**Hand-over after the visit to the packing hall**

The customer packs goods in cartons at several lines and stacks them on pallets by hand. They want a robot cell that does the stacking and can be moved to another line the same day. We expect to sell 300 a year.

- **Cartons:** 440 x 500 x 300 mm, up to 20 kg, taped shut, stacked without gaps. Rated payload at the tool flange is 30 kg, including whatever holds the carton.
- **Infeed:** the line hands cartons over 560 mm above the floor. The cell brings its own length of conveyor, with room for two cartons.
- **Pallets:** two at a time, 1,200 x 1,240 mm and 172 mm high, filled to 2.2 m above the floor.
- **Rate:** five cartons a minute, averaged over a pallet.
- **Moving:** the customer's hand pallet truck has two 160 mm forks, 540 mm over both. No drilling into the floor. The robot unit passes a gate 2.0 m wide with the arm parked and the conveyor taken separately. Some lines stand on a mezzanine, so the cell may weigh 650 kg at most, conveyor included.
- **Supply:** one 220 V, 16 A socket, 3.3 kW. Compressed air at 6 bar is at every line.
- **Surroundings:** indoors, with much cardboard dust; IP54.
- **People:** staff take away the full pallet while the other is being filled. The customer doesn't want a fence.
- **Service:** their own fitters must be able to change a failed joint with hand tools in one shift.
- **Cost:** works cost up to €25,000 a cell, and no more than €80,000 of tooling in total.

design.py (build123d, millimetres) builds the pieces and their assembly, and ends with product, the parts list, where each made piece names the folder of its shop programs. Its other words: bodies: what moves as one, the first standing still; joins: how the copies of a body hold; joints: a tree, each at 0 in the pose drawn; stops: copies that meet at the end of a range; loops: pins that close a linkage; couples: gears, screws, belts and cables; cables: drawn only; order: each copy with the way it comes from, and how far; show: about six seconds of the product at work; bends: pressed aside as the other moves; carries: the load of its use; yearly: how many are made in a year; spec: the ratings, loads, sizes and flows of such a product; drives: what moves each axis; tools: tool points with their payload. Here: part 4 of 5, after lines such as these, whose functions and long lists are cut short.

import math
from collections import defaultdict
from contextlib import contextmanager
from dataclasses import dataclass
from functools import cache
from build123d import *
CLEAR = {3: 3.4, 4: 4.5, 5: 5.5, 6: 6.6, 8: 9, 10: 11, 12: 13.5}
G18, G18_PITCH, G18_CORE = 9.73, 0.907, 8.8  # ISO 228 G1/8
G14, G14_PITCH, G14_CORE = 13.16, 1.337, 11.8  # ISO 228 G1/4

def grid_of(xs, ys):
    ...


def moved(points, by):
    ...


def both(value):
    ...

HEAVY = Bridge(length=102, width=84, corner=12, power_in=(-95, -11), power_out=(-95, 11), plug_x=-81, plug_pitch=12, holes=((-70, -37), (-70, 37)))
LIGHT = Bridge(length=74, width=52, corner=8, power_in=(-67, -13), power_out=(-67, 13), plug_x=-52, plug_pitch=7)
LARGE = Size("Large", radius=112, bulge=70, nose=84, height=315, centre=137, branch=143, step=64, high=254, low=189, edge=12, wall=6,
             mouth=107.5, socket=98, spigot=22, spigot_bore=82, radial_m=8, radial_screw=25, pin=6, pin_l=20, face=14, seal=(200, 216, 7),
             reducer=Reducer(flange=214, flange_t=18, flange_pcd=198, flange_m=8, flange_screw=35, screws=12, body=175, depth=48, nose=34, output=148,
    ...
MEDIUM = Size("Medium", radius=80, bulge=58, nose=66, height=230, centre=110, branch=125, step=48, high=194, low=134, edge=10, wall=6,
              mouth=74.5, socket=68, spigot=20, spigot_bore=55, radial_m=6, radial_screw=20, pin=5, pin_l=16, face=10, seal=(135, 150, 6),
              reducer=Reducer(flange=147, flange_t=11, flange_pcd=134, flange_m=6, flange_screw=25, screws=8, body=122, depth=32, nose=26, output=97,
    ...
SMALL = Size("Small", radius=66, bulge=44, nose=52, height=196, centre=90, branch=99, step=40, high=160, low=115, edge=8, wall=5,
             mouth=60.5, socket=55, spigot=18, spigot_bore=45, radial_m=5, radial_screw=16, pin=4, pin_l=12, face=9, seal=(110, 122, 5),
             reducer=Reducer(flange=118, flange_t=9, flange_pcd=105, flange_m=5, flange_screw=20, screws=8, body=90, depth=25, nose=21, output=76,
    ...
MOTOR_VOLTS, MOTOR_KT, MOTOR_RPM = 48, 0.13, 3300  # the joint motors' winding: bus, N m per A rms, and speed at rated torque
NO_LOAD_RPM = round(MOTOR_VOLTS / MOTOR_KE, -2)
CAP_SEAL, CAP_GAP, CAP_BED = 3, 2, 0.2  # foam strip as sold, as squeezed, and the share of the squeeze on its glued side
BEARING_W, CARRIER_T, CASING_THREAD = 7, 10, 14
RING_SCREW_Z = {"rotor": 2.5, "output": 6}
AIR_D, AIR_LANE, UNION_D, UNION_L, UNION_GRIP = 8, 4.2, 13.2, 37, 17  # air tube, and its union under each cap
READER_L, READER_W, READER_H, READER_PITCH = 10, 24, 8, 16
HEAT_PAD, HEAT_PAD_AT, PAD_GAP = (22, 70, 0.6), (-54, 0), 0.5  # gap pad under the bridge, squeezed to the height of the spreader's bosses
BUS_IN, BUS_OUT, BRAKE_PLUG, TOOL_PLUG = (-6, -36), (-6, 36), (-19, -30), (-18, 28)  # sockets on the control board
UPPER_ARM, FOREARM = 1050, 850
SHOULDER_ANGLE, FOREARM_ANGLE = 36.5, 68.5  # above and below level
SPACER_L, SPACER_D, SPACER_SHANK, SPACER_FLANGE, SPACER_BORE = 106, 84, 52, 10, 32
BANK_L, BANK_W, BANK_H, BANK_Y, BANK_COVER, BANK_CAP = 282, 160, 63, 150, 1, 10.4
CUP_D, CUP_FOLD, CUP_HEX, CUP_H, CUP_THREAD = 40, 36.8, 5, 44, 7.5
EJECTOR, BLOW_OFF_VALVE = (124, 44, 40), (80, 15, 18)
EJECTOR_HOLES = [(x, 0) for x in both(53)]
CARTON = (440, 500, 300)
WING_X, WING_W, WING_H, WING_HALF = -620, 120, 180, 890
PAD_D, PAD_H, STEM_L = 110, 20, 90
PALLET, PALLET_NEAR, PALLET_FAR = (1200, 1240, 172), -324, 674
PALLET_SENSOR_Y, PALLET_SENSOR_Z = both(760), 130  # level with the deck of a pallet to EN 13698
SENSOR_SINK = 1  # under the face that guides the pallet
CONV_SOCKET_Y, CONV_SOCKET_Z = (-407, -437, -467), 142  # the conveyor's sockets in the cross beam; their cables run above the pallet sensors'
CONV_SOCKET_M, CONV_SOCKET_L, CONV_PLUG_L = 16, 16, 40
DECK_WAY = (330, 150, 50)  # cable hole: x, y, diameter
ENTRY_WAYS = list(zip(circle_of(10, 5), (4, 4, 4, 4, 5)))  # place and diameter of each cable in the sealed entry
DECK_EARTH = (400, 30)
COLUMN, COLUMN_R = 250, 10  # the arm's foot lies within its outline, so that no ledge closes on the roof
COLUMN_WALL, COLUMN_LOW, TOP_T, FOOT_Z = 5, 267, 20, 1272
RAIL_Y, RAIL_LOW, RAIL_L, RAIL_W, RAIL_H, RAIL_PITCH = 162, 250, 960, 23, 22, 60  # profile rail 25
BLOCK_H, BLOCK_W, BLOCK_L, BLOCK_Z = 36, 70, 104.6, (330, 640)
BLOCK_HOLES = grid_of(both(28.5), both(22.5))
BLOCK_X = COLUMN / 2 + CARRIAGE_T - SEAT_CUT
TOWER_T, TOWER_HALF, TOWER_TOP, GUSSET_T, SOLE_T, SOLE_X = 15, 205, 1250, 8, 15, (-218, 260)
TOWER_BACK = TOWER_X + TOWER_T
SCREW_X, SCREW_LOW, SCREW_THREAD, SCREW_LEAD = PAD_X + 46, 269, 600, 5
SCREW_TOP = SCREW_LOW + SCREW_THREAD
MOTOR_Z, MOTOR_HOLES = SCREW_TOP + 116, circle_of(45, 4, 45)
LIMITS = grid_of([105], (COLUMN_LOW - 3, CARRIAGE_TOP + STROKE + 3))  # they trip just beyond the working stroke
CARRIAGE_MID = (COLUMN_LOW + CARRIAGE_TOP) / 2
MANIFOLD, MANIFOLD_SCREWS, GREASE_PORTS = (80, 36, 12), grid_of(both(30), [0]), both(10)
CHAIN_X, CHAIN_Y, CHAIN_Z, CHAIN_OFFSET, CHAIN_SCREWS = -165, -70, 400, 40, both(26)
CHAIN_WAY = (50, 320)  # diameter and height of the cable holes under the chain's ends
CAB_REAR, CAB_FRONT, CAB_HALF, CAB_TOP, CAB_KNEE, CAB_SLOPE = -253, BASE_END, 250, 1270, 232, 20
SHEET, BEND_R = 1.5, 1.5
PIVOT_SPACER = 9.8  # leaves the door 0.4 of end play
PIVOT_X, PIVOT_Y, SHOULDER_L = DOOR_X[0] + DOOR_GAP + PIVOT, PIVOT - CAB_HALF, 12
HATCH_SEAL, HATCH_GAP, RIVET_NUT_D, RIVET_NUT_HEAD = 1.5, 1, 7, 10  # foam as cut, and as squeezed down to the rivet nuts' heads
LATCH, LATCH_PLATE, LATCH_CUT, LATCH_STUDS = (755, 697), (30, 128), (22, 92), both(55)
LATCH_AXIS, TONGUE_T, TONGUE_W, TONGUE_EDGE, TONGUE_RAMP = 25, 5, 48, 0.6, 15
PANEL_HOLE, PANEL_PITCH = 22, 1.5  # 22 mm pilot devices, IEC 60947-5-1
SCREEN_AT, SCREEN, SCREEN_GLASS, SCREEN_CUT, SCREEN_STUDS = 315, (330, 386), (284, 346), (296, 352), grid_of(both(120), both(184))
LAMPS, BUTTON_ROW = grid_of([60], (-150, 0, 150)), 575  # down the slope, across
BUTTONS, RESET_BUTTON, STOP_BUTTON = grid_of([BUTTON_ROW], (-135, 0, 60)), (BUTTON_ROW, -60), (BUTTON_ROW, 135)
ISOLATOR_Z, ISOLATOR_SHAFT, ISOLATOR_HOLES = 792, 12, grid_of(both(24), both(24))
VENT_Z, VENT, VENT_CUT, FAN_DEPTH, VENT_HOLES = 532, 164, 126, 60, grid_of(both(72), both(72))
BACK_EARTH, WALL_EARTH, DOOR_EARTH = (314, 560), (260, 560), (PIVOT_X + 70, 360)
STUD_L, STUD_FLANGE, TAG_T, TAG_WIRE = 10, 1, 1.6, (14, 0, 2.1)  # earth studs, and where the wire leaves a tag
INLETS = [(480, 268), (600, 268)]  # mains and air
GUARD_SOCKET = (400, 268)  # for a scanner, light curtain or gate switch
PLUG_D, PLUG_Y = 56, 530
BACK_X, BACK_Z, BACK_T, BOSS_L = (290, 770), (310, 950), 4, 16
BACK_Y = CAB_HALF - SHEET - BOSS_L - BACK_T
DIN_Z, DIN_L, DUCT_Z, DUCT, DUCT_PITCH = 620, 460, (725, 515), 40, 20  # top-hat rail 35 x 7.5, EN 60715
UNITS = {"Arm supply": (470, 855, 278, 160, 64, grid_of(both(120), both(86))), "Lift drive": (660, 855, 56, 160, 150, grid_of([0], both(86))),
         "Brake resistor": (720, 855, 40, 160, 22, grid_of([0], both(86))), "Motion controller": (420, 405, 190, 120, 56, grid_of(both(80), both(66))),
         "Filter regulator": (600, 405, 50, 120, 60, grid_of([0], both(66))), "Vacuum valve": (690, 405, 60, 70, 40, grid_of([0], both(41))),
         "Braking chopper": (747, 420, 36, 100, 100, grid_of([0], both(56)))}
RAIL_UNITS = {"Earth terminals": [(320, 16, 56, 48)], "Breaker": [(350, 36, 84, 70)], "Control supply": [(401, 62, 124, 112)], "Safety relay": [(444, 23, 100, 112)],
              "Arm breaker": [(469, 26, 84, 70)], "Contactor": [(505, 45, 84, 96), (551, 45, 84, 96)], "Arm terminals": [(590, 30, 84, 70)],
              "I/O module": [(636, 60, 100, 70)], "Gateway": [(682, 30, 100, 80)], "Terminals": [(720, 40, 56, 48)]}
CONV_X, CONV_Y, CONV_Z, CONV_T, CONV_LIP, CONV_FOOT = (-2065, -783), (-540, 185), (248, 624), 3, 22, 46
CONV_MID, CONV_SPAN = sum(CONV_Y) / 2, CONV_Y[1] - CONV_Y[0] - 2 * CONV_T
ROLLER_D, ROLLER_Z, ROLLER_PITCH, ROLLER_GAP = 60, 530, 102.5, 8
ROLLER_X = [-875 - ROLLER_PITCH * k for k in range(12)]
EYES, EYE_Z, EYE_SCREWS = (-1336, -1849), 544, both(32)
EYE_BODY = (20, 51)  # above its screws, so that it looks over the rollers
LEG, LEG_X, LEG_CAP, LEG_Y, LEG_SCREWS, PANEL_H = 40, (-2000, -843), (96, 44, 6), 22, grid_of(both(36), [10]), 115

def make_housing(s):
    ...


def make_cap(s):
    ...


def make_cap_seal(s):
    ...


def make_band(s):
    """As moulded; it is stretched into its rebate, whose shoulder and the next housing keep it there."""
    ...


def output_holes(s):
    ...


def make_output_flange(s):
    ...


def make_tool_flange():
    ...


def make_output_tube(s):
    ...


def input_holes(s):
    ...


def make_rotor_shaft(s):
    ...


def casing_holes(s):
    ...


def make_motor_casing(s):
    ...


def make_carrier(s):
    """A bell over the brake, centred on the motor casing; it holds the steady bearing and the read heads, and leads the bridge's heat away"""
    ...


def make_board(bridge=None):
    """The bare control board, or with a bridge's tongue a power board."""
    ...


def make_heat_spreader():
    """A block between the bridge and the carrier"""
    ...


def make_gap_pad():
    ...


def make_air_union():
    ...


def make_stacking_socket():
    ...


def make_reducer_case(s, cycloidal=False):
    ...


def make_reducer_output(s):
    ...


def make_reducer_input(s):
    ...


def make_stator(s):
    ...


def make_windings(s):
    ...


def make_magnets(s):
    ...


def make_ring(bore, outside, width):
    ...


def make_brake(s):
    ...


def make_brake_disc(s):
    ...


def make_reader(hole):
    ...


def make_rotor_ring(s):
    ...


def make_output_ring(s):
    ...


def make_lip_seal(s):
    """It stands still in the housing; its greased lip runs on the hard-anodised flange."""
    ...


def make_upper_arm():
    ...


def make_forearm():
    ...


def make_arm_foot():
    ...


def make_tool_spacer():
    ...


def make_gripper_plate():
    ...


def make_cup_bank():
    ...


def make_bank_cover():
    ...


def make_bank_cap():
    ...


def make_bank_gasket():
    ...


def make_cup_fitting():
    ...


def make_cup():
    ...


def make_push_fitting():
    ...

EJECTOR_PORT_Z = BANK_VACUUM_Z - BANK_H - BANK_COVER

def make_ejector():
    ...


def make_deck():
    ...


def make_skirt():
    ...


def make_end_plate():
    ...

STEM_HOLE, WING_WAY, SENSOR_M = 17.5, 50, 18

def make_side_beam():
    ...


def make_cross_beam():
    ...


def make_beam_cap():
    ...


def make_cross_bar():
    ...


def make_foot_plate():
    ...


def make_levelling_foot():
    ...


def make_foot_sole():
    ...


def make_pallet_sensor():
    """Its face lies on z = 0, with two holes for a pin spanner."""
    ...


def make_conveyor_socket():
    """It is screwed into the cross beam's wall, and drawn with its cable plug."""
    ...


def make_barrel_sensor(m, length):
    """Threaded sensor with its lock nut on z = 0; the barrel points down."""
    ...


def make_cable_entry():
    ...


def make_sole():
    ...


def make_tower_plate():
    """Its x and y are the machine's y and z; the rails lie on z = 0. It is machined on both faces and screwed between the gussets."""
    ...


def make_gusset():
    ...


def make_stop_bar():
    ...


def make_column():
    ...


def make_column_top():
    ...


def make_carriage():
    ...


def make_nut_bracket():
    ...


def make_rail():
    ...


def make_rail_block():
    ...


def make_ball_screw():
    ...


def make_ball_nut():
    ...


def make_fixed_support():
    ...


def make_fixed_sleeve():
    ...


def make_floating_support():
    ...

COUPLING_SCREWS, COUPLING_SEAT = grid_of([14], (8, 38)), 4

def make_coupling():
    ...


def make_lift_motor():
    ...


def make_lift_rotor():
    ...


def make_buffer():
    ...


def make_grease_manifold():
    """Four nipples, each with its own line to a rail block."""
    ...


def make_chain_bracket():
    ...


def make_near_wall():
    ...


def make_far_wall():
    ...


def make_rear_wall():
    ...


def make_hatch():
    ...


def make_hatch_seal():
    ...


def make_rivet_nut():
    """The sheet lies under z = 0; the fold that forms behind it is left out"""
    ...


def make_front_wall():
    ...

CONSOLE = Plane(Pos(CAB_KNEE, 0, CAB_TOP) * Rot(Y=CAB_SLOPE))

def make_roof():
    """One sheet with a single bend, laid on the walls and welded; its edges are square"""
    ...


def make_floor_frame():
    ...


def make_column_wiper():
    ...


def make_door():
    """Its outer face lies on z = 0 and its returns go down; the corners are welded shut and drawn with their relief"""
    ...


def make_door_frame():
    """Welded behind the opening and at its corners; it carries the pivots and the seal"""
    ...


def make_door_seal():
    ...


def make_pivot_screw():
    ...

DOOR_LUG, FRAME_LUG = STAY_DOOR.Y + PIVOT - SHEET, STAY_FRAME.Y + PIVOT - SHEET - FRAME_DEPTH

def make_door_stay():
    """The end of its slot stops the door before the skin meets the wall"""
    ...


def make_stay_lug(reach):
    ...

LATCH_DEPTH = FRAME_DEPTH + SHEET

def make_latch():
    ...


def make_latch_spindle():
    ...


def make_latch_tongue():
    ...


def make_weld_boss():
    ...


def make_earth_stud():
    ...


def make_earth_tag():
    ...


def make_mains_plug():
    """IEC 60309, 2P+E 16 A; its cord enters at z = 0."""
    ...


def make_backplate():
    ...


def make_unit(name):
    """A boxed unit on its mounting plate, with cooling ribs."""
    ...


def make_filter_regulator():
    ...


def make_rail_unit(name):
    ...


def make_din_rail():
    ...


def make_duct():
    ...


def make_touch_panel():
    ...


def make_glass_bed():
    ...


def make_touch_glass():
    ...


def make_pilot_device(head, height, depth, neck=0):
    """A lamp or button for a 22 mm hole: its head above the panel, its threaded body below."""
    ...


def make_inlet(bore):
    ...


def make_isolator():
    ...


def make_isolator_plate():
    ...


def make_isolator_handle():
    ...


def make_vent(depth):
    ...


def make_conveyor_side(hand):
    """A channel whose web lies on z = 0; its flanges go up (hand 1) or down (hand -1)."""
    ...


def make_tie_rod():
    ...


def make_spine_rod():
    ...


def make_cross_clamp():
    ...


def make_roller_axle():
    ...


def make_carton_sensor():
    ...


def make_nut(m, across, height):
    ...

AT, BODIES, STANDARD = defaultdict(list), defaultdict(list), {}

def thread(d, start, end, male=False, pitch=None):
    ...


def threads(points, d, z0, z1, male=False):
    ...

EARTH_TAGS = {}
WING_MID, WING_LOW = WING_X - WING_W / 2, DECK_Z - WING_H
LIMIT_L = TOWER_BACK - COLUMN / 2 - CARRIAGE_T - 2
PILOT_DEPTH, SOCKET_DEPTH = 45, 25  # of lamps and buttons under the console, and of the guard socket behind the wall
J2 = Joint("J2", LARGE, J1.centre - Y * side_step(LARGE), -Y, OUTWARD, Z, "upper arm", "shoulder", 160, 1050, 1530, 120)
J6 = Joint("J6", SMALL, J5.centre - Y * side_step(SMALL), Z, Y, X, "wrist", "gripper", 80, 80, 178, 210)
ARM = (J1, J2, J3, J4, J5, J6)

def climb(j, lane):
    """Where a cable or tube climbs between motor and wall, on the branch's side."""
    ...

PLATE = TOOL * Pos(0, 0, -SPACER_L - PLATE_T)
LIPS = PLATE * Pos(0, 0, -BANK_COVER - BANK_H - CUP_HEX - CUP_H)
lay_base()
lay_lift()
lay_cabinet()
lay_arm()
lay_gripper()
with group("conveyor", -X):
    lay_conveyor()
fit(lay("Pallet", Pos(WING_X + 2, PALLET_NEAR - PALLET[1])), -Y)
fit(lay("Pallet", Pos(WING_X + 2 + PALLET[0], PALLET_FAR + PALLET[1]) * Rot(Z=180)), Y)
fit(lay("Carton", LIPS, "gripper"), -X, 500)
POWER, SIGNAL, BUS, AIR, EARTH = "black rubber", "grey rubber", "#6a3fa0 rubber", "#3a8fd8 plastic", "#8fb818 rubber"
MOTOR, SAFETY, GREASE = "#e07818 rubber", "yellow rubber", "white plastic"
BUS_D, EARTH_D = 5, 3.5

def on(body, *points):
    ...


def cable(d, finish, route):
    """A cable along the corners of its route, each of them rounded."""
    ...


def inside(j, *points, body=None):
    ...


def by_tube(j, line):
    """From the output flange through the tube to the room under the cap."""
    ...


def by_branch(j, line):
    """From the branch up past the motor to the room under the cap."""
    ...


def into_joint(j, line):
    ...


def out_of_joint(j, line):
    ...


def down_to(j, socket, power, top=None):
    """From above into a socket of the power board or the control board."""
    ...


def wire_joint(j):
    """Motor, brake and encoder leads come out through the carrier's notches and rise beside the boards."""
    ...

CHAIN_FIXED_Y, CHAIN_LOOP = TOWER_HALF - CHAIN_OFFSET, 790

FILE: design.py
CHAIN_LANES = {POWER: Vector(-8, -6, -11), BUS: Vector(0, 9, 0), AIR: Vector(8, -1, 11)}


def back(x, z, depth):
    return Vector(x, BACK_Y - depth, z)


def unit_box(name, k=0):
    """Middle x, middle z, height and depth of a unit on the backplate."""
    if name in UNITS:
        x, z, _, height, depth, _ = UNITS[name]
        return x, z, height, depth
    x, _, height, depth = RAIL_UNITS[name][k]
    return x, DIN_Z, height, depth


def front(name, dx=0, dz=0, k=0):
    x, z, _, depth = unit_box(name, k)
    return back(x + dx, z + dz, depth)


def chain_loop(lane=Vector()):
    return on("base", lane + (CHAIN_X, CHAIN_FIXED_Y, CHAIN_LOOP)) + on("base", lane + (CHAIN_X, CHAIN_Y, CHAIN_LOOP))


def up_the_column(start, y, line):
    """From a unit's front along the far wall, through the energy chain and up the column."""
    lane, low, wall = CHAIN_LANES[line], CHAIN_WAY[1], (TOWER_HALF + GUSSET_T + CAB_HALF) / 2
    to_chain = [lane + point for point in ((250, wall, low), (CHAIN_X, wall, low), (CHAIN_X, CHAIN_FIXED_Y, low))]
    run = on("base", start, (start.X, y, start.Z), (start.X, y, low + lane.Z), (250 + lane.X, y, low + lane.Z), *to_chain)
    return run + chain_loop(lane) + on("column", *[lane + point for point in ((CHAIN_X, CHAIN_Y, low), (-40, CHAIN_Y, low), (0, 0, FOOT_Z - 200))])


def wire_arm():
    cable(30, "black plastic", on("base", (CHAIN_X, CHAIN_FIXED_Y, CHAIN_Z + 15)) + chain_loop() + on("column", (CHAIN_X, CHAIN_Y, CHAIN_Z + 15)))
    power, bus = up_the_column(front("Contactor", k=1), 90, POWER), up_the_column(front("Arm terminals", -8, -10), 120, BUS)
    air = up_the_column(front("Vacuum valve"), 140, AIR)
    for j, d in zip(ARM, (9, 9, 8, 7, 6, 6)):
        cable(d, POWER, power + into_joint(j, POWER) + down_to(j, j.size.bridge.power_in, True))
        cable(BUS_D, BUS, bus + into_joint(j, BUS) + down_to(j, BUS_IN, False))
        power = down_to(j, j.size.bridge.power_out, True)[::-1] + out_of_joint(j, POWER)
        bus = down_to(j, TOOL_PLUG if j is J6 else BUS_OUT, False)[::-1] + out_of_joint(j, BUS)
        ends = inside(j, *[(*climb(j, AIR_LANE), j.size.union_z + z) for z in (UNION_GRIP, UNION_L - UNION_GRIP)])
        branch, tube = by_branch(j, AIR)[:-1] + ends[:1], by_tube(j, AIR) + by_branch(j, AIR)[-1:] + ends[1:]
        cable(AIR_D, AIR, air + (tube if j.rides else branch))
        air = (branch if j.rides else tube)[::-1]
        wire_joint(j)
    at = lambda *points: on("gripper", *[(PLATE * Pos(point)).position for point in points])
    cable(BUS_D, SIGNAL, bus + at((-3, 3.8, SPACER_L), (-11, 0, 40), (-11, 0, 0)))
    cable(AIR_D, AIR, air + at((0, 4.2, SPACER_L), (0, 0, 40), (0, 0, 10)))
    for side in (-1, 1):
        cable(10, AIR, at((0, side * (EJECTOR[1] / 2 + 2), EJECTOR_PORT_Z), (0, side * (BANK_Y - BANK_W / 2 - 4), EJECTOR_PORT_Z)))


# ---------------------------------------------------------------- in the cabinet
# Duct, diameter, depth over the backplate, and the unit and slot at each end
DUCT_WIRES = [(0, 5, 16, "Breaker", 340, "Arm supply", 380), (0, 5, 22, "Breaker", 360, "Control supply", 400), (0, 5, 28, "Breaker", 340, "Lift drive", 640),
              (0, EARTH_D, 33, "Earth terminals", 320, "Arm supply", 360), (1, EARTH_D, 14, "Earth terminals", 320, "Control supply", 380),
              (0, EARTH_D, 11, "Earth terminals", 320, "Lift drive", 640),
              (0, 9, 53, "Arm supply", 460, "Arm breaker", 460), (1, 9, 53, "Arm breaker", 460, "Contactor", 520), (0, 9, 53, "Contactor", 500, "Contactor", 560),
              (0, 4, 16, "Lift drive", 680, "Brake resistor", 720), (0, 4, 38, "Safety relay", 440, "Lift drive", 660), (0, 4, 16, "Safety relay", 440, "Contactor", 520),
              (0, 4, 44, "Safety relay", 440, "Contactor", 540), (0, 5, 22, "Control supply", 420, "Terminals", 720),
              (1, 4, 14, "Terminals", 720, "Motion controller", 500), (1, 4, 20, "Terminals", 720, "Safety relay", 440), (1, 4, 26, "Terminals", 720, "I/O module", 640),
              (1, 4, 32, "Terminals", 720, "Gateway", 680), (1, 4, 38, "Motion controller", 480, "I/O module", 620), (1, 4, 44, "Motion controller", 420, "Gateway", 680),
              (1, 4, 37, "I/O module", 640, "Vacuum valve", 700), (1, 4, 32, "Safety relay", 440, "Motion controller", 440), (1, 9, 53, "Contactor", 560, "Braking chopper", 740),
              (0, 4, 44, "Arm supply", 580, "Arm terminals", 580), (0, 4, 33, "Terminals", 720, "Arm terminals", 600), (0, 4, 33, "Arm terminals", 580, "Contactor", 520),
              (1, 4, 26, "Contactor", 500, "Contactor", 540), (1, 4, 26, "Contactor", 560, "Arm terminals", 600), (1, 4, 32, "Motion controller", 500, "Arm terminals", 580),
              (0, 4, 50, "I/O module", 640, "Arm terminals", 600)]


def wire_ducts():
    for duct, d, depth, a, xa, b, xb in DUCT_WIRES:
        z = DUCT_Z[duct]
        face = lambda name: unit_box(name)[1] + math.copysign(unit_box(name)[2] / 2, z - unit_box(name)[1])
        along = [back(xa, z, depth), back(xb, z, depth)] if xa != xb else []
        cable(d, EARTH if a == "Earth terminals" else POWER if d > 4 else SIGNAL, on("base", back(xa, face(a), depth), *along, back(xb, face(b), depth)))


def wire_to(terminal, y, z, d, *route, finish=SIGNAL):
    """Along the route, then upright from height z, in front of the backplate, to a terminal."""
    cable(d, finish, on("base", *route, (terminal.X, y, z), (terminal.X, y, terminal.Z), terminal))


ISOLATOR_BACK = CAB_FRONT - SHEET - 70


def wire_earth():
    """From the mains to the earth terminals, and from them a wire of its own to backplate, wall, deck and door."""
    leave = lambda name, run: [(EARTH_TAGS[name] * Pos(TAG_WIRE) * Pos(x, 0)).position for x in (0, run)]
    mains, wall, deck, door = (front("Earth terminals", dx, dz) for dx, dz in grid_of(both(4), (15, -15)))
    z = ISOLATOR_Z - 18
    wire_to(mains, 0, 680, EARTH_D, (ISOLATOR_BACK, 0, z), (770, 0, z), (770, 0, 680), finish=EARTH)
    cable(EARTH_D, EARTH, on("base", *leave("backplate", DIN_Z - unit_box("Earth terminals")[2] / 2 - BACK_EARTH[1] - TAG_WIRE[0])))
    start, corner = leave("wall", wall.Z - WALL_EARTH[1] - TAG_WIRE[0])
    cable(EARTH_D, EARTH, on("base", start, corner, (corner.X, 150, wall.Z), (wall.X, 150, wall.Z), wall))
    start, corner = leave("deck", DECK_EARTH[0] - TAG_WIRE[0] - deck.X)
    cable(EARTH_D, EARTH, on("base", start, corner, (deck.X, corner.Y, deck.Z), deck))
    start, corner = leave("door", 34)
    x, y = corner.X, PIVOT_Y + 8  # it rises beside the pivots, where the door only twists it
    down = on("base", (x, y, 480), (260, y, 480), (260, -190, 480), (260, -190, 240), (door.X, -190, 240), (door.X, 15, 240), (door.X, 15, door.Z), door)
    cable(EARTH_D, EARTH, on("door", start, corner, (x, y, 400)) + down)


def wire_cabinet():
    console = lambda u, v, depth: CONSOLE.from_local_coords((u, v, -depth))
    below = lambda u, v: (console(u, v, PILOT_DEPTH), console(u, v, PILOT_DEPTH + 30))
    upper, lower = (iter([front("I/O module", 8 * k - 24, dz) for k in range(7)]) for dz in (10, -10))
    for u, v in LAMPS:
        wire_to(next(upper), 40, 980, 4, *below(u, v), (340, v, 1130))
    wire_to(front("Arm terminals", 0, 10), 40, 900, 4, *below(*BUTTONS[0]))
    for u, v in BUTTONS[1:]:
        wire_to(next(upper), 40, 900, 4, *below(u, v))
    x, z = GUARD_SOCKET
    wire_to(front("Safety relay", 0, -14), 40, z, 6, (x, CAB_HALF - SOCKET_DEPTH, z), (x, 100, z), finish=SAFETY)
    start = front("Motion controller", 60, 8)
    wire_to(front("Lift drive", 0, -50), 25, 740, BUS_D, start, (start.X, 25, start.Z), (start.X, 25, 740), finish=BUS)
    start = front("Filter regulator", 20, 20)
    wire_to(next(lower), 105, start.Z, 4, start, (start.X, 145, start.Z))
    wire_to(front("Safety relay", -5), 40, 960, 4, *below(*RESET_BUTTON))
    wire_to(front("Safety relay", 5), 40, 980, 6, *below(*STOP_BUTTON), finish=SAFETY)
    wire_to(front("Motion controller", 0, 8), 55, 1000, 5, console(SCREEN_AT, -20, 50), console(SCREEN_AT, -20, 85), finish=BUS)
    wire_to(front("Terminals", -10, 10), 55, 980, 4, console(SCREEN_AT, 20, 50), console(SCREEN_AT, 20, 85))
    wire_to(front("Terminals", 10, -10), 20, VENT_Z, 4, (CAB_FRONT - FAN_DEPTH, 20, VENT_Z))
    (y, low), (_, high) = LIMITS
    wire_to(next(lower), 60, low, 4, (TOWER_BACK + 1.5, y, low), (290, y, low))
    wire_to(next(upper), 40, 960, 4, (TOWER_BACK + 1.5, y, high), (300, y, high), (300, y, 1000))
    for d, dx, dz, y, z in ((8, -10, 50, -6, 108), (6, 10, 70, 6, 126)):
        start, x = front("Lift drive", dx, dz), 370 + dx
        cable(d, MOTOR, on("base", start, (start.X, y, start.Z), (x, y, start.Z), (x, y, MOTOR_Z + z), (SCREW_X + 52, y, MOTOR_Z + z)))
    ways = iter(moved([at for at, _ in ENTRY_WAYS], DECK_WAY))
    for side, y in zip((-1, 1), PALLET_SENSOR_Y):
        way, z = next(ways), PALLET_SENSOR_Z
        wire_to(next(lower), 60, 290, 4, (WING_X - SENSOR_SINK - 40, y, z), (WING_MID, y, z), (WING_MID, side * 4, z), (WING_X + 60, side * 4, z), (*way, z), (*way, 260))
    web = CONV_Y[0] + CONV_T
    starts = [[(x, web + 12, EYE_Z + EYE_BODY[0]), (x, web + 12, CONV_Z[0] + 16 + 6 * k)] for k, x in enumerate(EYES)]
    starts += [[(ROLLER_X[0] + 6, web + 4, ROLLER_Z), (ROLLER_X[0] + 25, web + 4, ROLLER_Z), (ROLLER_X[0] + 25, web + 4, CONV_Z[0] + 28)]]
    for k, (start, y) in enumerate(zip(starts, CONV_SOCKET_Y)):
        way, d, x, z = next(ways), ENTRY_WAYS[2 + k][1], LEG_X[1] + 30 + 6 * k, start[-1][2]
        terminal = next(lower) if k < len(EYES) else front("Arm terminals", 8, -10)
        face, level_z = WING_X - WING_W, CONV_SOCKET_Z
        cable(d, SIGNAL, on("base", *start, (x, web + 12, z), (x, y, z), (x, y, level_z), (face - CONV_PLUG_L, y, level_z)))
        inner, lane = face + 32 + 7 * k, 8 - 8 * k  # along the cross beam, and through its grommet
        wire_to(terminal, 60, 290, d, (face + CONV_SOCKET_L, y, level_z), (inner, y, level_z), (inner, lane, level_z), (WING_X + 60, lane, level_z), (*way, level_z), (*way, 260))
    (mains, z), (air, _) = INLETS
    cable(10, POWER, on("base", (mains, PLUG_Y, PLUG_D / 2), (mains, 370, PLUG_D / 2), (mains, 370, z), (mains, -14, z), (715, -14, z), (715, -14, ISOLATOR_Z), (ISOLATOR_BACK, -14, ISOLATOR_Z)))
    wire_to(front("Breaker"), 12, 700, 9, (ISOLATOR_BACK, 12, ISOLATOR_Z), (745, 12, ISOLATOR_Z), (745, 12, 700), finish=POWER)
    x, port, width = UNITS["Filter regulator"][0], UNITS["Filter regulator"][1] + 12, UNITS["Filter regulator"][2]
    cable(AIR_D, AIR, on("base", (air, CAB_HALF - 10, z), back(air, z, 30), back(air - 60, z, 30), back(air - 60, port, 30), back(x - width / 2, port, 30)))
    cable(AIR_D, AIR, on("base", back(x + width / 2, port, 24), back(UNITS["Vacuum valve"][0] - UNITS["Vacuum valve"][2] / 2, port, 24)))


def pipe_grease():
    """From the manifold behind the hatch round the column to the inner end of each rail block."""
    rear, port = COLUMN / 2 + MANIFOLD[2] / 2, BLOCK_X + 7
    for side, (dz, block_z) in grid_of((-1, 1), list(zip(GREASE_PORTS, BLOCK_Z))):
        way = [(-rear, MANIFOLD[0] / 2), (-rear, rear), (85, rear), (115, RAIL_Y), (port, RAIL_Y)]
        cable(4, GREASE, on("column", *[(x, side * y, CARRIAGE_MID + dz) for x, y in way], (port, side * RAIL_Y, block_z - math.copysign(BLOCK_L / 2, dz))))


pipe_grease()
wire_arm()
wire_ducts()
wire_earth()
wire_cabinet()


# ================================================================ pieces
WHITE, BLACK, GREY = "#f0f0ec paint", "#2b2b2b paint", "#d9dad6 paint"
S235, DC01, AL6061, A356 = "mild steel S235", "steel DC01", "aluminium 6061-T6", "aluminium A356"


def made(material, finish, *names, **more):
    return {name: {"folder": name.lower().replace(" ", "_"), "material": material, "finish": finish, **more} for name in names}


def bought(sold_as, material, finish, grams, **more):
    return {"bought": sold_as, "material": material, "finish": finish, "grams": grams, **more}


CYCLOID_GRAMS = (3700, 1050, 450)  # the elbow's reducer, rated 300 N m at 15 rpm and 415 at 5, above the elbow's mean speed, and 610 in acceleration

def joint_pieces(s, gear, gear_grams, torque, motor_grams, brake, brake_grams):
    g, m, n = s.reducer, s.motor, s.name
    motor = f"frameless torque motor {m.outside} x {m.stack}, {MOTOR_VOLTS} V, {torque} N m at {MOTOR_RPM} rpm, wound for {MOTOR_KT} N m/A rms, {NO_LOAD_RPM:.0f} rpm without load"
    holding = f"slim hollow spring brake 48 V, {brake} N m"
    set_screw = lambda seat, z: [thread(3, (1 - s.encoder / 2, 0, z), (-seat / 2, 0, z))]
    ring = lambda kind, seat, grams: bought(f"absolute magnetic encoder ring {seat} x {s.encoder}, on a hub", "steel", "blackened steel", round(grams), threads=set_screw(seat, RING_SCREW_Z[kind]))
    pieces = {
        **made(A356, WHITE, f"{n} housing"), **made("ABS", "#232323 plastic", f"{n} cap"), **made("silicone", "#ecece8 plastic", f"{n} band"),
        **made(AL6061, "aluminium", f"{n} output flange", f"{n} output tube", f"{n} motor casing", f"{n} carrier"), **made("steel C45", "blackened steel", f"{n} rotor shaft"),
        f"{n} stator": bought(motor, "steel", "steel", motor_grams[0]),
        f"{n} windings": bought(motor, "copper", "copper", motor_grams[1]),
        f"{n} rotor magnets": bought(motor, "steel", "nickel", motor_grams[2]),
        f"{n} brake": bought(holding, "steel", "blackened steel", brake_grams),
        f"{n} brake disc": bought(holding, "steel", "steel", brake_grams // 10),
        f"{n} rotor encoder ring": ring("rotor", s.journal[0], s.encoder * 1.25),
        f"{n} output encoder ring": ring("output", s.steady[0], s.encoder**2 / 27),
        f"{n} lip seal": bought("slim rotary shaft seal {} x {} x {}, low-friction lip, NBR".format(*s.seal), "rubber NBR", "black rubber", s.seal[0] * s.seal[2] // 35),
        f"{n} cap seal": bought(f"self-adhesive foam sealing strip {CAP_SEAL} x {CAP_SEAL}", "foam", "black rubber", 2)}
    for j in (j for j in ARM if j.size is s):
        kind, grams = (f"cycloidal reducer, hollow, {g.flange} across", CYCLOID_GRAMS) if j.cycloidal else (f"strain wave reducer, hollow, high torque, size {gear}", gear_grams)
        unit, name = f"{kind}, ratio {j.ratio}, with crossed roller bearing and seals", f"Reducer {j.ratio} {n.lower()}"
        pieces[f"{name} case"] = bought(unit, "steel", "steel", grams[0], threads=threads(casing_holes(s), s.casing_m, s.rear, s.rear - CASING_THREAD))
        pieces[f"{name} output"] = bought(unit, "steel", "steel", grams[1], threads=threads(output_holes(s), g.output_m, s.face, s.face + 2 * g.output_m))
        pieces[f"{name} input"] = bought(unit, "steel", "steel", grams[2], threads=threads(input_holes(s), g.input_m, s.rear + 6, s.rear - 3))
    return pieces


def panel_device(sold_as, finish, grams):
    return bought(sold_as, "PA6", finish, grams, threads=[thread(PANEL_HOLE, (0, 0, 0), (0, 0, -14), True, PANEL_PITCH)])


BALL_SCREW, FIXED_UNIT, FLOAT_UNIT = "ball screw and nut 25 x 5, thread 600 long, 16.9 kN", "fixed bearing unit 20 with motor bracket and lock nut", "floating bearing unit 20"
SERVO, PANEL_PC = "AC servo motor 80, 230 V 1 kW, 3.2 N m, with brake and absolute encoder", "15 inch capacitive touch panel 24 V 20 W, with gasket"
HANDLE, FLUSH_LATCH = "isolator handle, red, lockable", "flush quarter-turn latch with detent"
FOOT_UNIT = "levelling foot 110, M16 x 90, with non-slip rubber sole"
CUP_UNIT, FLOOR_LOCK = "bellows suction cup 40 mm, 2.5 folds, silicone, G1/8 male, 42 N, with flow check valve and sealed thread", "pedal floor lock, 120 high"
ROLLER_UNIT, MOTOR_ROLLER = "conveyor roller 60 with two grooves, M8 axle", "motor roller 60, 24 V 40 W, planetary gear motor with driver"
AXLE_THREADS = [thread(8, (0, 0, z), (0, 0, z - math.copysign(16, z))) for z in both(CONV_SPAN / 2)]
PIECES = {
    **made(S235, BLACK, "Deck", "Side beam", "Cross bar", "Cross beam", "End plate", "Skirt", "Beam cap"), **made(S235, "zinc steel", "Latch tongue", "Door stay", "Backplate"),
    **made(S235, GREY, "Foot plate", "Sole", "Tower plate", "Gusset", "Stop bar"), **made(S235, WHITE, "Column", "Column top", "Carriage", "Nut bracket"),
    **made(DC01, WHITE, "Rear wall", "Front wall", "Near wall", "Far wall", "Roof", "Door frame", "Door", "Hatch"), **made(S235, WHITE, "Floor frame", "Door lug", "Frame lug"),
    **made("aluminium 5052-H32", "aluminium", "Heat spreader"), **made("rubber EPDM", "black rubber", "Column wiper"), **made("foam", "black rubber", "Door seal", "Hatch seal"),
    **made(A356, BLACK, "Arm foot"), **made(A356, WHITE, "Upper arm", "Forearm"), **made("FR4", "green plastic", "Power board", "Wrist power board", "Control board"),
    **joint_pieces(LARGE, 50, (8600, 2600, 1100), 8.2, (1098, 370, 684), 12, 880),
    **joint_pieces(MEDIUM, 32, (3060, 900, 400), 4, (425, 275, 272), 5, 460),
    **joint_pieces(SMALL, 25, (1428, 420, 200), 1.25, (161, 110, 112), 2.5, 190),
    "Foot band": {"folder": "large_band", "material": "silicone", "finish": "#2b2b2b plastic"},
    **made(AL6061, "aluminium", "Tool spacer"), **made("aluminium 6063-T6", "aluminium", "Cup bank"),
    **made(AL6061, "black anodised aluminium", "Tool flange", "Gripper plate", "Bank cap"),
    **made("aluminium 5052-H32", "black anodised aluminium", "Bank cover"), **made("rubber NBR", "black rubber", "Bank gasket"),
    **made(S235, GREY, "Near conveyor side", "Far conveyor side", "Leg", "Leg cap", "Leg panel"), **made(S235, "zinc steel", "Tie rod", "Spine rod"),
    "Levelling foot": bought(FOOT_UNIT, "steel", "zinc steel", 620, threads=[thread(16, (0, 0, PAD_H), (0, 0, PAD_H + STEM_L), True)]),
    "Foot sole": bought(FOOT_UNIT, "rubber NBR", "grey rubber", 38),
    "Cable entry": bought("membrane grommet for five cables in a 50 mm hole, IP65", "rubber", "black rubber", 18, flexible=True),
    "Grease manifold": bought("grease manifold with four nipples DIN 71412, for tube 4", "aluminium", "aluminium", 100),
    "Rivet nut": bought("blind rivet nut M5, flat head, closed end", "steel", "zinc steel", 3, threads=[thread(5, (0, 0, HATCH_GAP), (0, 0, -12))]),
    "Pallet sensor": bought("photoelectric sensor M18, 24 V, flush", "brass", "nickel", 60, threads=[thread(SENSOR_M, (0, 0, 0), (0, 0, -40), True, 1)]),
    "Conveyor socket": bought("panel socket M12, 5 poles, 4 A, front mounted by M16 x 1.5, with cable plug", "brass", "nickel", 50,
                              threads=[thread(CONV_SOCKET_M, (0, 0, 0), (0, 0, -CONV_SOCKET_L), True, 1.5)]),
    "Limit switch": bought("inductive proximity switch M12, 24 V", "brass", "nickel", 30, threads=[thread(12, (0, 0, 0), (0, 0, -LIMIT_L), True, 1)]),
    "Buffer": bought("rubber buffer 20 x 20, M6", "rubber", "black rubber", 14, threads=[thread(6, (0, 0, 0), (0, 0, -12), True)]),
    "Rail": bought(f"profile rail 25, {RAIL_L} long", "steel", "steel", 3070),
    "Rail block": bought("ball carriage for profile rail 25, long flanged, 32.7 kN", "steel", "steel", 800, threads=threads(BLOCK_HOLES, 8, BLOCK_H, BLOCK_H - 14)),
    "Ball screw": bought(BALL_SCREW, "steel", "steel", 2400, threads=[thread(20, (0, 0, SCREW_TOP + 53), (0, 0, SCREW_TOP + 36), True, 1)]),
    "Ball nut": bought(BALL_SCREW, "steel", "steel", 368),
    "Fixed bearing": bought(FIXED_UNIT, "steel", "blackened steel", 3200, threads=threads(MOTOR_HOLES, 5, MOTOR_Z, MOTOR_Z - 12)),
    "Fixed bearing sleeve": bought(FIXED_UNIT, "steel", "steel", 250, threads=[thread(20, (0, 0, SCREW_TOP + 38), (0, 0, SCREW_TOP + 52), pitch=1)]),
    "Floating bearing": bought(FLOAT_UNIT, "steel", "blackened steel", 800), "Floating bearing ring": bought(FLOAT_UNIT, "steel", "steel", 30),
    "Coupling": bought("disc coupling 40 with clamping hubs, 17 to 19, 12 N m", "aluminium", "aluminium", 110, threads=[thread(4, (-0.6, y, z), (-12, y, z)) for y, z in COUPLING_SCREWS]),
    "Lift motor": bought(SERVO, "aluminium", "black paint", 3500), "Lift rotor": bought(SERVO, "steel", "steel", 360),
    "Chain bracket": bought("end bracket with strain relief for energy chain 30", "PA6", "black plastic", 45),
    "Weld boss": bought(f"weld boss M6 x {BOSS_L}", "mild steel", WHITE, 25, threads=[thread(6, (0, 0, BOSS_L), (0, 0, 5))]),
    "Touch panel": bought(PANEL_PC, "aluminium", "#e4e4e2 paint", 3300, threads=threads(SCREEN_STUDS, 4, 0, -9, True)),
    "Touch glass": bought(PANEL_PC, "glass", "#14202b plastic", 490), "Glass bed": bought(PANEL_PC, "foam", "black rubber", 3),
    "Stacking socket": bought("socket strip 2 x 9, pitch 2.54, 3 A", "brass", "black plastic", 2),
    "Lamp": panel_device("signal lamp 22 mm, LED 24 V 0.5 W", "white plastic", 25),
    "Button": panel_device("push button 22 mm, one make contact for 60 V DC 1 A", "#dcdcdc plastic", 35),
    "Reset button": panel_device("push button 22 mm, black, 24 V, one make contact", "black plastic", 35),
    "Stop button": panel_device("emergency stop button 22 mm, low 30 mm head, twist release, two break contacts", "#d01818 plastic", 70),
    "Mains gland": panel_device("cable gland M22 with cord grip", "grey plastic", 25), "Air inlet": panel_device("bulkhead push-in fitting 8, M22", "nickel", 60),
    "Mains plug": bought("mains plug IEC 60309, 230 V 16 A, with earth", "PA6", "blue plastic", 130),
    "Panel nut": bought("panel nut M22 x 1.5", "brass", "nickel", 9, threads=[thread(PANEL_HOLE, (0, 0, 0), (0, 0, 5), pitch=PANEL_PITCH)]),
    "Isolator": bought("rotary isolator switch, two poles, 230 V 25 A", "PA6", "grey plastic", 160, threads=threads(ISOLATOR_HOLES, 4, 0, -8)),
    "Isolator plate": bought(HANDLE, "PA6", "#e6e6e2 plastic", 30), "Isolator handle": bought(HANDLE, "PA6", "#d01818 plastic", 15),
    "Filter fan": bought("filter fan 24 V 6 W with louvres, IP54", "ABS", "#e6e6e2 plastic", 600), "Outlet filter": bought("outlet filter with louvres, IP54", "ABS", "#e6e6e2 plastic", 200),
    "Mounting rail": bought(f"top-hat rail 35 x 7.5, {DIN_L} long", "steel", "zinc steel", 160), "Duct": bought("slotted wiring duct 40 x 60", "PVC", "grey plastic", 130),
    "Arm supply": bought("enclosed fan-cooled power supply 230 V to 48 V 62 A, which shuts down on overload", "aluminium", "aluminium", 4000),
    "Lift drive": bought("servo drive 230 V 1 kW with EtherCAT, safe torque off and brake output", "aluminium", "#30343a plastic", 1500),
    "Brake resistor": bought("braking resistor 50 ohm 100 W with thermal cut-out", "aluminium", "aluminium", 280),
    "Braking chopper": bought("braking chopper 53 V with resistor, 100 W and 2 kW for a second, with thermal cut-out", "aluminium", "aluminium", 550),
    "Arm terminals": bought("double-deck terminal block, 5 ways, three of them fused", "PA6", "grey plastic", 110),
    "Guard socket": panel_device("panel socket M12, 8 poles, for a 22 mm hole, with bridging plug", "black plastic", 40),
    "Motion controller": bought("motion controller 24 V 15 W with CAN FD, EtherCAT and Ethernet", "aluminium", "#30343a paint", 1200),
    "Filter regulator": bought("air filter regulator G1/4 with gauge and pressure switch", "aluminium", "grey paint", 420),
    "Vacuum valve": bought("solenoid valve 3/2, G1/4, 24 V, bistable", "aluminium", "aluminium", 220),
    "Breaker": bought("circuit breaker with earth leakage trip, two poles, 230 V C16, 30 mA", "PA6", "white plastic", 230),
    "Arm breaker": bought("circuit breaker for direct current, 60 V C32", "PA6", "white plastic", 170),
    "Earth terminals": bought("earth terminal block, 8 ways, bonded to the rail", "PA6", "#8fb818 plastic", 60),
    "Earth stud": bought(f"weld stud M4 x {STUD_L}, ISO 13918 PT, steel 4.8, copper plated", S235, "copper", 0.88, threads=[thread(4, (0, 0, STUD_L), (0, 0, 2), True)]),
    "Control supply": bought("rail power supply 230 V to 24 V 10 A", "aluminium", "aluminium", 1000),
    "Safety relay": bought("safety relay 24 V, two inputs of two channels, instant and delayed outputs, manual reset", "PA6", "yellow plastic", 190),
    "Contactor": bought("contactor 80 A, three poles, coil 24 V, with mirror contact", "PA6", "grey plastic", 520),
    "I/O module": bought("I/O module 24 V, 16 points", "PA6", "grey plastic", 200), "Gateway": bought("remote gateway 24 V 3 W", "PA6", "#30343a plastic", 160),
    "Terminals": bought("fused terminal block 24 V, 8 ways", "PA6", "grey plastic", 90), "Earth tag": bought("bare ring terminal 2.5 mm2, M4, for the earth wire", "copper", "tin", 1.2),
    "Latch": bought(FLUSH_LATCH, "zinc", "#232323 plastic", 140, threads=threads(grid_of([0], LATCH_STUDS), 4, 0, -8, True)),
    "Latch spindle": bought(FLUSH_LATCH, "zinc", "#232323 plastic", 35, threads=[thread(5, (0, 0, -LATCH_DEPTH - TONGUE_T), (0, 0, 12 - LATCH_DEPTH - TONGUE_T))]),
    "Latch washer": bought("large washer ISO7093 M5, 15 x 1", "steel", "zinc steel", 1.2),
    "Pivot screw": bought("shoulder screw 6 x 12, M5", "steel", "blackened steel", 7, threads=[thread(5, (0, 0, -12), (0, 0, -21.5), True)]),
    "Pivot spacer": bought(f"nylon spacer 6.2 x 10 x {PIVOT_SPACER}", "PA6", "white plastic", 1),
    "Output encoder head": bought("absolute encoder read head, 5 V, 20 bit", "PA6", "black plastic", 4),
    "Rotor encoder head": bought("absolute encoder read head, 5 V, 16 bit", "PA6", "black plastic", 4, threads=threads(grid_of([0], both(READER_PITCH / 2)), 3, READER_H, 0)),
    "Gap pad": bought("self-adhesive thermal gap pad {} x {} x {}, 3 W/m K".format(*HEAT_PAD), "rubber", "#8fa8c8 plastic", 1),
    "Air union": bought(f"push-in union for tube {AIR_D}", "PBT", "black plastic", 6),
    "Ejector": bought("multistage vacuum ejector 360 l/min with silencer, non-return valve, piloted 3/2 blow-off valve 400 l/min 5 V 0.6 W, and vacuum switch with a make contact",
                      "aluminium", "#262626 paint", 420, threads=threads(EJECTOR_HOLES, 5, 0, -10)),
    "Vacuum fitting": bought("push-in fitting G1/4 for tube 10", "brass", "nickel", 22, threads=[thread(G14, (0, 0, 0), (0, 0, -6), True, G14_PITCH)]),
    "Cup fitting": bought(CUP_UNIT, "brass", "nickel", 12.3, threads=[thread(G18, (0, 0, 0), (0, 0, CUP_THREAD), True, G18_PITCH)]),
    "Suction cup": bought(CUP_UNIT, "silicone", "#1450c8 plastic", 9.9),
    "Carton sensor": bought("photoelectric sensor 24 V with bracket", "ABS", "black plastic", 25, threads=threads(grid_of(EYE_SCREWS, [0]), 5, 0, 5)),
    "Cross clamp": bought("cross clamp 16 x 16", "aluminium", "aluminium", 75),
    "Roller axle": bought(ROLLER_UNIT, "steel", "zinc steel", 620, threads=AXLE_THREADS), "Roller tube": bought(ROLLER_UNIT, "steel", "chrome", 1650),
    "Motor roller axle": bought(MOTOR_ROLLER, "steel", "zinc steel", 620, threads=AXLE_THREADS), "Motor roller tube": bought(MOTOR_ROLLER, "steel", "chrome", 2700),
    "Round belt": bought("round belt 5 mm, polyurethane, endless, 340 long, stretched 9%", "rubber", "#cfd6cf plastic", 9), "Leg plug": bought("tube plug 40 x 40 x 2", "PP", "#d9dad6 plastic", 12),
    "Floor lock": bought(FLOOR_LOCK, "steel", "zinc steel", 600), "Floor lock pedal": bought(FLOOR_LOCK, "steel", "zinc steel", 500),
    "Pallet": bought("plastic pallet", "HDPE", "#3c3c3c plastic", 18000, prop=True), "Carton": bought("carton", "card", "#c4ac80 paint", 10000, prop=True),
    **STANDARD}


def plumb(reach, floor):
    """Shoulder, elbow and wrist that hold the carton upright at that reach and height, with the lift down."""
    rise = floor + CARTON[2] + J6.centre.Z - LIPS.position.Z - J2.centre.Z
    span = math.hypot(reach, rise)
    upper = math.atan2(rise, reach) + math.acos((UPPER_ARM**2 + span**2 - FOREARM**2) / (2 * UPPER_ARM * span))
    fore = math.atan2(UPPER_ARM * math.sin(upper) - rise, reach - UPPER_ARM * math.cos(upper))
    shoulder, wrist = SHOULDER_ANGLE - math.degrees(upper), math.degrees(fore) - FOREARM_ANGLE
    return {"J2": round(shoulder, 2), "J3": round(wrist - shoulder, 2), "J5": round(wrist, 2)}


PICK = -EYES[0] - CARTON[0] / 2  # the rollers creep once a carton covers the last sensor, and brake as its tail clears it
SHOW = [{"move": {"roller 1": 360, **plumb(PICK, ROLLER_Z + ROLLER_D / 2 + 1)}, "seconds": 1},
        {"move": {"lift": 260, **plumb(PICK, 750)}, "seconds": 1.9},
        {"move": {"J1": 45, "J4": 12, "J6": 45, **plumb(1600, 800)}, "seconds": 1},
        {"move": {"J1": 90, "J4": 0, "J6": 90, **plumb(1300, 500)}, "seconds": 1},
        {"move": {"lift": 0, **plumb(1300, PALLET[2] + 1)}, "seconds": 1.9}]

if __name__ == "__main__":
    assembly = Compound(children=[
        *[place * make_deck() for place in AT["Deck"]],  # Deck
        *[place * make_side_beam() for place in AT["Side beam"]],  # Side beam
        *[place * make_cross_bar() for place in AT["Cross bar"]],  # Cross bar
        *[place * make_cross_beam() for place in AT["Cross beam"]],  # Cross beam
        *[place * make_end_plate() for place in AT["End plate"]],  # End plate
        *[place * make_foot_plate() for place in AT["Foot plate"]],  # Foot plate
        *[place * make_skirt() for place in AT["Skirt"]],  # Skirt
        *[place * make_beam_cap() for place in AT["Beam cap"]],  # Beam cap
        *[place * make_levelling_foot() for place in AT["Levelling foot"]],  # Levelling foot
        *[place * make_foot_sole() for place in AT["Foot sole"]],  # Foot sole
        *[place * make_pallet_sensor() for place in AT["Pallet sensor"]],  # Pallet sensor
        *[place * make_conveyor_socket() for place in AT["Conveyor socket"]],  # Conveyor socket
        *[place * make_cable_entry() for place in AT["Cable entry"]],  # Cable entry
        *[place * make_earth_tag() for place in AT["Earth tag"]],  # Earth tag
        *[place * make_sole() for place in AT["Sole"]],  # Sole
        *[place * make_tower_plate() for place in AT["Tower plate"]],  # Tower plate
        *[place * make_gusset() for place in AT["Gusset"]],  # Gusset
        *[place * make_stop_bar() for place in AT["Stop bar"]],  # Stop bar
        *[place * make_buffer() for place in AT["Buffer"]],  # Buffer
        *[place * make_rail() for place in AT["Rail"]],  # Rail
        *[place * make_rail_block() for place in AT["Rail block"]],  # Rail block
        *[place * make_column() for place in AT["Column"]],  # Column
        *[place * make_column_top() for place in AT["Column top"]],  # Column top
        *[place * make_carriage() for place in AT["Carriage"]],  # Carriage
        *[place * make_nut_bracket() for place in AT["Nut bracket"]],  # Nut bracket
        *[place * make_grease_manifold() for place in AT["Grease manifold"]],  # Grease manifold
        *[place * make_ball_screw() for place in AT["Ball screw"]],  # Ball screw
        *[place * make_ball_nut() for place in AT["Ball nut"]],  # Ball nut
        *[place * make_fixed_sleeve() for place in AT["Fixed bearing sleeve"]],  # Fixed bearing sleeve
        *[place * make_fixed_support() for place in AT["Fixed bearing"]],  # Fixed bearing
        *[place * make_ring(19.98, 27, 14) for place in AT["Floating bearing ring"]],  # Floating bearing ring
        *[place * make_floating_support() for place in AT["Floating bearing"]],  # Floating bearing
        *[place * make_coupling() for place in AT["Coupling"]],  # Coupling
        *[place * make_lift_motor() for place in AT["Lift motor"]],  # Lift motor
        *[place * make_lift_rotor() for place in AT["Lift rotor"]],  # Lift rotor
        *[place * make_barrel_sensor(12, LIMIT_L) for place in AT["Limit switch"]],  # Limit switch
        *[place * make_chain_bracket() for place in AT["Chain bracket"]],  # Chain bracket
        *[place * make_floor_frame() for place in AT["Floor frame"]],  # Floor frame
        *[place * make_rear_wall() for place in AT["Rear wall"]],  # Rear wall
        *[place * make_front_wall() for place in AT["Front wall"]],  # Front wall
        *[place * make_near_wall() for place in AT["Near wall"]],  # Near wall
        *[place * make_far_wall() for place in AT["Far wall"]],  # Far wall
        *[place * make_door_frame() for place in AT["Door frame"]],  # Door frame
        *[place * make_stay_lug(FRAME_LUG) for place in AT["Frame lug"]],  # Frame lug
        *[place * make_weld_boss() for place in AT["Weld boss"]],  # Weld boss
        *[place * make_earth_stud() for place in AT["Earth stud"]],  # Earth stud
        *[place * make_roof() for place in AT["Roof"]],  # Roof
        *[place * make_column_wiper() for place in AT["Column wiper"]],  # Column wiper
        *[place * make_door_seal() for place in AT["Door seal"]],  # Door seal
        *[place * make_hatch_seal() for place in AT["Hatch seal"]],  # Hatch seal
        *[place * make_hatch() for place in AT["Hatch"]],  # Hatch
        *[place * make_rivet_nut() for place in AT["Rivet nut"]],  # Rivet nut
        *[place * make_touch_panel() for place in AT["Touch panel"]],  # Touch panel
        *[place * make_glass_bed() for place in AT["Glass bed"]],  # Glass bed
        *[place * make_touch_glass() for place in AT["Touch glass"]],  # Touch glass
        *[place * make_pilot_device(29, 9, PILOT_DEPTH) for place in AT["Lamp"]],  # Lamp
        *[place * make_nut(PANEL_HOLE, 27, 5) for place in AT["Panel nut"]],  # Panel nut
        *[place * make_pilot_device(26, 8, PILOT_DEPTH) for place in AT["Reset button"]],  # Reset button
        *[place * make_pilot_device(26, 8, PILOT_DEPTH) for place in AT["Button"]],  # Button
        *[place * make_pilot_device(30, 22, PILOT_DEPTH, 10) for place in AT["Stop button"]],  # Stop button
        *[place * make_isolator() for place in AT["Isolator"]],  # Isolator
        *[place * make_isolator_plate() for place in AT["Isolator plate"]],  # Isolator plate
        *[place * make_isolator_handle() for place in AT["Isolator handle"]],  # Isolator handle
        *[place * make_vent(FAN_DEPTH) for place in AT["Filter fan"]],  # Filter fan
        *[place * make_vent(18) for place in AT["Outlet filter"]],  # Outlet filter
        *[place * make_inlet(11) for place in AT["Mains gland"]],  # Mains gland
        *[place * make_inlet(8) for place in AT["Air inlet"]],  # Air inlet
        *[place * make_pilot_device(20, 24, SOCKET_DEPTH) for place in AT["Guard socket"]],  # Guard socket
        *[place * make_backplate() for place in AT["Backplate"]],  # Backplate
        *[place * make_din_rail() for place in AT["Mounting rail"]],  # Mounting rail
        *[place * make_duct() for place in AT["Duct"]],  # Duct
        *[place * make_unit("Arm supply") for place in AT["Arm supply"]],  # Arm supply
        *[place * make_unit("Lift drive") for place in AT["Lift drive"]],  # Lift drive
        *[place * make_unit("Brake resistor") for place in AT["Brake resistor"]],  # Brake resistor
        *[place * make_unit("Braking chopper") for place in AT["Braking chopper"]],  # Braking chopper
        *[place * make_unit("Motion controller") for place in AT["Motion controller"]],  # Motion controller
        *[place * make_filter_regulator() for place in AT["Filter regulator"]],  # Filter regulator
        *[place * make_unit("Vacuum valve") for place in AT["Vacuum valve"]],  # Vacuum valve
        *[place * make_rail_unit("Earth terminals") for place in AT["Earth terminals"]],  # Earth terminals
        *[place * make_rail_unit("Breaker") for place in AT["Breaker"]],  # Breaker
        *[place * make_rail_unit("Control supply") for place in AT["Control supply"]],  # Control supply
        *[place * make_rail_unit("Safety relay") for place in AT["Safety relay"]],  # Safety relay
        *[place * make_rail_unit("Arm breaker") for place in AT["Arm breaker"]],  # Arm breaker
        *[place * make_rail_unit("Contactor") for place in AT["Contactor"]],  # Contactor
        *[place * make_rail_unit("Arm terminals") for place in AT["Arm terminals"]],  # Arm terminals
        *[place * make_rail_unit("I/O module") for place in AT["I/O module"]],  # I/O module
        *[place * make_rail_unit("Gateway") for place in AT["Gateway"]],  # Gateway
        *[place * make_rail_unit("Terminals") for place in AT["Terminals"]],  # Terminals
        *[place * make_ring(6.2, 10, PIVOT_SPACER) for place in AT["Pivot spacer"]],  # Pivot spacer
        *[place * make_door() for place in AT["Door"]],  # Door
        *[place * make_stay_lug(DOOR_LUG) for place in AT["Door lug"]],  # Door lug
        *[place * make_latch() for place in AT["Latch"]],  # Latch
        *[place * make_latch_spindle() for place in AT["Latch spindle"]],  # Latch spindle
        *[place * make_pivot_screw() for place in AT["Pivot screw"]],  # Pivot screw
        *[place * make_latch_tongue() for place in AT["Latch tongue"]],  # Latch tongue
        *[place * make_ring(5.3, 15, 1) for place in AT["Latch washer"]],  # Latch washer
        *[place * make_door_stay() for place in AT["Door stay"]],  # Door stay
        *[place * make_mains_plug() for place in AT["Mains plug"]],  # Mains plug
        *[place * make_arm_foot() for place in AT["Arm foot"]],  # Arm foot
        *[place * make_housing(LARGE) for place in AT["Large housing"]],  # Large housing
        *[place * make_reducer_case(LARGE) for place in AT["Reducer 100 large case"]],  # Reducer 100 large case
        *[place * make_reducer_input(LARGE) for place in AT["Reducer 100 large input"]],  # Reducer 100 large input
        *[place * make_reducer_output(LARGE) for place in AT["Reducer 100 large output"]],  # Reducer 100 large output
        *[place * make_rotor_shaft(LARGE) for place in AT["Large rotor shaft"]],  # Large rotor shaft
        *[place * make_magnets(LARGE) for place in AT["Large rotor magnets"]],  # Large rotor magnets
        *[place * make_motor_casing(LARGE) for place in AT["Large motor casing"]],  # Large motor casing
        *[place * make_stator(LARGE) for place in AT["Large stator"]],  # Large stator
        *[place * make_windings(LARGE) for place in AT["Large windings"]],  # Large windings
        *[place * make_brake(LARGE) for place in AT["Large brake"]],  # Large brake
        *[place * make_brake_disc(LARGE) for place in AT["Large brake disc"]],  # Large brake disc
        *[place * make_rotor_ring(LARGE) for place in AT["Large rotor encoder ring"]],  # Large rotor encoder ring
        *[place * make_carrier(LARGE) for place in AT["Large carrier"]],  # Large carrier
        *[place * make_reader(CLEAR[3]) for place in AT["Output encoder head"]],  # Output encoder head
        *[place * make_reader(3) for place in AT["Rotor encoder head"]],  # Rotor encoder head
        *[place * make_output_flange(LARGE) for place in AT["Large output flange"]],  # Large output flange
        *[place * make_output_tube(LARGE) for place in AT["Large output tube"]],  # Large output tube
        *[place * make_lip_seal(LARGE) for place in AT["Large lip seal"]],  # Large lip seal
        *[place * make_output_ring(LARGE) for place in AT["Large output encoder ring"]],  # Large output encoder ring
        *[place * make_heat_spreader() for place in AT["Heat spreader"]],  # Heat spreader
        *[place * make_gap_pad() for place in AT["Gap pad"]],  # Gap pad
        *[place * make_board(HEAVY) for place in AT["Power board"]],  # Power board
        *[place * make_board(LIGHT) for place in AT["Wrist power board"]],  # Wrist power board
        *[place * make_board() for place in AT["Control board"]],  # Control board
        *[place * make_stacking_socket() for place in AT["Stacking socket"]],  # Stacking socket
        *[place * make_air_union() for place in AT["Air union"]],  # Air union
        *[place * make_cap_seal(LARGE) for place in AT["Large cap seal"]],  # Large cap seal
        *[place * make_cap(LARGE) for place in AT["Large cap"]],  # Large cap
        *[place * make_band(LARGE) for place in AT["Foot band"]],  # Foot band
        *[place * make_reducer_case(LARGE) for place in AT["Reducer 160 large case"]],  # Reducer 160 large case
        *[place * make_reducer_input(LARGE) for place in AT["Reducer 160 large input"]],  # Reducer 160 large input
        *[place * make_reducer_output(LARGE) for place in AT["Reducer 160 large output"]],  # Reducer 160 large output
        *[place * make_band(LARGE) for place in AT["Large band"]],  # Large band
        *[place * make_upper_arm() for place in AT["Upper arm"]],  # Upper arm
        *[place * make_housing(MEDIUM) for place in AT["Medium housing"]],  # Medium housing
        *[place * make_reducer_case(MEDIUM, cycloidal=True) for place in AT["Reducer 119 medium case"]],  # Reducer 119 medium case
        *[place * make_reducer_input(MEDIUM) for place in AT["Reducer 119 medium input"]],  # Reducer 119 medium input
        *[place * make_reducer_output(MEDIUM) for place in AT["Reducer 119 medium output"]],  # Reducer 119 medium output
        *[place * make_rotor_shaft(MEDIUM) for place in AT["Medium rotor shaft"]],  # Medium rotor shaft
        *[place * make_magnets(MEDIUM) for place in AT["Medium rotor magnets"]],  # Medium rotor magnets
        *[place * make_motor_casing(MEDIUM) for place in AT["Medium motor casing"]],  # Medium motor casing
        *[place * make_stator(MEDIUM) for place in AT["Medium stator"]],  # Medium stator
        *[place * make_windings(MEDIUM) for place in AT["Medium windings"]],  # Medium windings
        *[place * make_brake(MEDIUM) for place in AT["Medium brake"]],  # Medium brake
        *[place * make_brake_disc(MEDIUM) for place in AT["Medium brake disc"]],  # Medium brake disc
        *[place * make_rotor_ring(MEDIUM) for place in AT["Medium rotor encoder ring"]],  # Medium rotor encoder ring
        *[place * make_carrier(MEDIUM) for place in AT["Medium carrier"]],  # Medium carrier
        *[place * make_output_flange(MEDIUM) for place in AT["Medium output flange"]],  # Medium output flange
        *[place * make_output_tube(MEDIUM) for place in AT["Medium output tube"]],  # Medium output tube
        *[place * make_lip_seal(MEDIUM) for place in AT["Medium lip seal"]],  # Medium lip seal
        *[place * make_output_ring(MEDIUM) for place in AT["Medium output encoder ring"]],  # Medium output encoder ring
        *[place * make_cap_seal(MEDIUM) for place in AT["Medium cap seal"]],  # Medium cap seal
        *[place * make_cap(MEDIUM) for place in AT["Medium cap"]],  # Medium cap
        *[place * make_band(MEDIUM) for place in AT["Medium band"]],  # Medium band
        *[place * make_reducer_case(MEDIUM) for place in AT["Reducer 80 medium case"]],  # Reducer 80 medium case
        *[place * make_reducer_input(MEDIUM) for place in AT["Reducer 80 medium input"]],  # Reducer 80 medium input
        *[place * make_reducer_output(MEDIUM) for place in AT["Reducer 80 medium output"]],  # Reducer 80 medium output
        *[place * make_forearm() for place in AT["Forearm"]],  # Forearm
        *[place * make_housing(SMALL) for place in AT["Small housing"]],  # Small housing
        *[place * make_reducer_case(SMALL) for place in AT["Reducer 80 small case"]],  # Reducer 80 small case
        *[place * make_reducer_input(SMALL) for place in AT["Reducer 80 small input"]],  # Reducer 80 small input
        *[place * make_reducer_output(SMALL) for place in AT["Reducer 80 small output"]],  # Reducer 80 small output
        *[place * make_rotor_shaft(SMALL) for place in AT["Small rotor shaft"]],  # Small rotor shaft
        *[place * make_magnets(SMALL) for place in AT["Small rotor magnets"]],  # Small rotor magnets
        *[place * make_motor_casing(SMALL) for place in AT["Small motor casing"]],  # Small motor casing
        *[place * make_stator(SMALL) for place in AT["Small stator"]],  # Small stator
        *[place * make_windings(SMALL) for place in AT["Small windings"]],  # Small windings
        *[place * make_brake(SMALL) for place in AT["Small brake"]],  # Small brake
        *[place * make_brake_disc(SMALL) for place in AT["Small brake disc"]],  # Small brake disc
        *[place * make_rotor_ring(SMALL) for place in AT["Small rotor encoder ring"]],  # Small rotor encoder ring
        *[place * make_carrier(SMALL) for place in AT["Small carrier"]],  # Small carrier
        *[place * make_output_flange(SMALL) for place in AT["Small output flange"]],  # Small output flange
        *[place * make_output_tube(SMALL) for place in AT["Small output tube"]],  # Small output tube
        *[place * make_lip_seal(SMALL) for place in AT["Small lip seal"]],  # Small lip seal
        *[place * make_output_ring(SMALL) for place in AT["Small output encoder ring"]],  # Small output encoder ring
        *[place * make_cap_seal(SMALL) for place in AT["Small cap seal"]],  # Small cap seal
        *[place * make_cap(SMALL) for place in AT["Small cap"]],  # Small cap
        *[place * make_band(SMALL) for place in AT["Small band"]],  # Small band
        *[place * make_tool_flange() for place in AT["Tool flange"]],  # Tool flange
        *[place * make_tool_spacer() for place in AT["Tool spacer"]],  # Tool spacer
        *[place * make_gripper_plate() for place in AT["Gripper plate"]],  # Gripper plate
        *[place * make_ejector() for place in AT["Ejector"]],  # Ejector
        *[place * make_cup_bank() for place in AT["Cup bank"]],  # Cup bank
        *[place * make_bank_gasket() for place in AT["Bank gasket"]],  # Bank gasket
        *[place * make_bank_cap() for place in AT["Bank cap"]],  # Bank cap
        *[place * make_push_fitting() for place in AT["Vacuum fitting"]],  # Vacuum fitting
        *[place * make_cup_fitting() for place in AT["Cup fitting"]],  # Cup fitting
        *[place * make_cup() for place in AT["Suction cup"]],  # Suction cup
        *[place * make_bank_cover() for place in AT["Bank cover"]],  # Bank cover
        *[place * make_conveyor_side(-1) for place in AT["Near conveyor side"]],  # Near conveyor side
        *[place * make_carton_sensor() for place in AT["Carton sensor"]],  # Carton sensor

        *[place * make_spine_rod() for place in AT["Spine rod"]],  # Spine rod
        *[place * make_cross_clamp() for place in AT["Cross clamp"]],  # Cross clamp
        *[place * make_tie_rod() for place in AT["Tie rod"]],  # Tie rod
        *[place * make_roller_axle() for place in AT["Motor roller axle"]],  # Motor roller axle
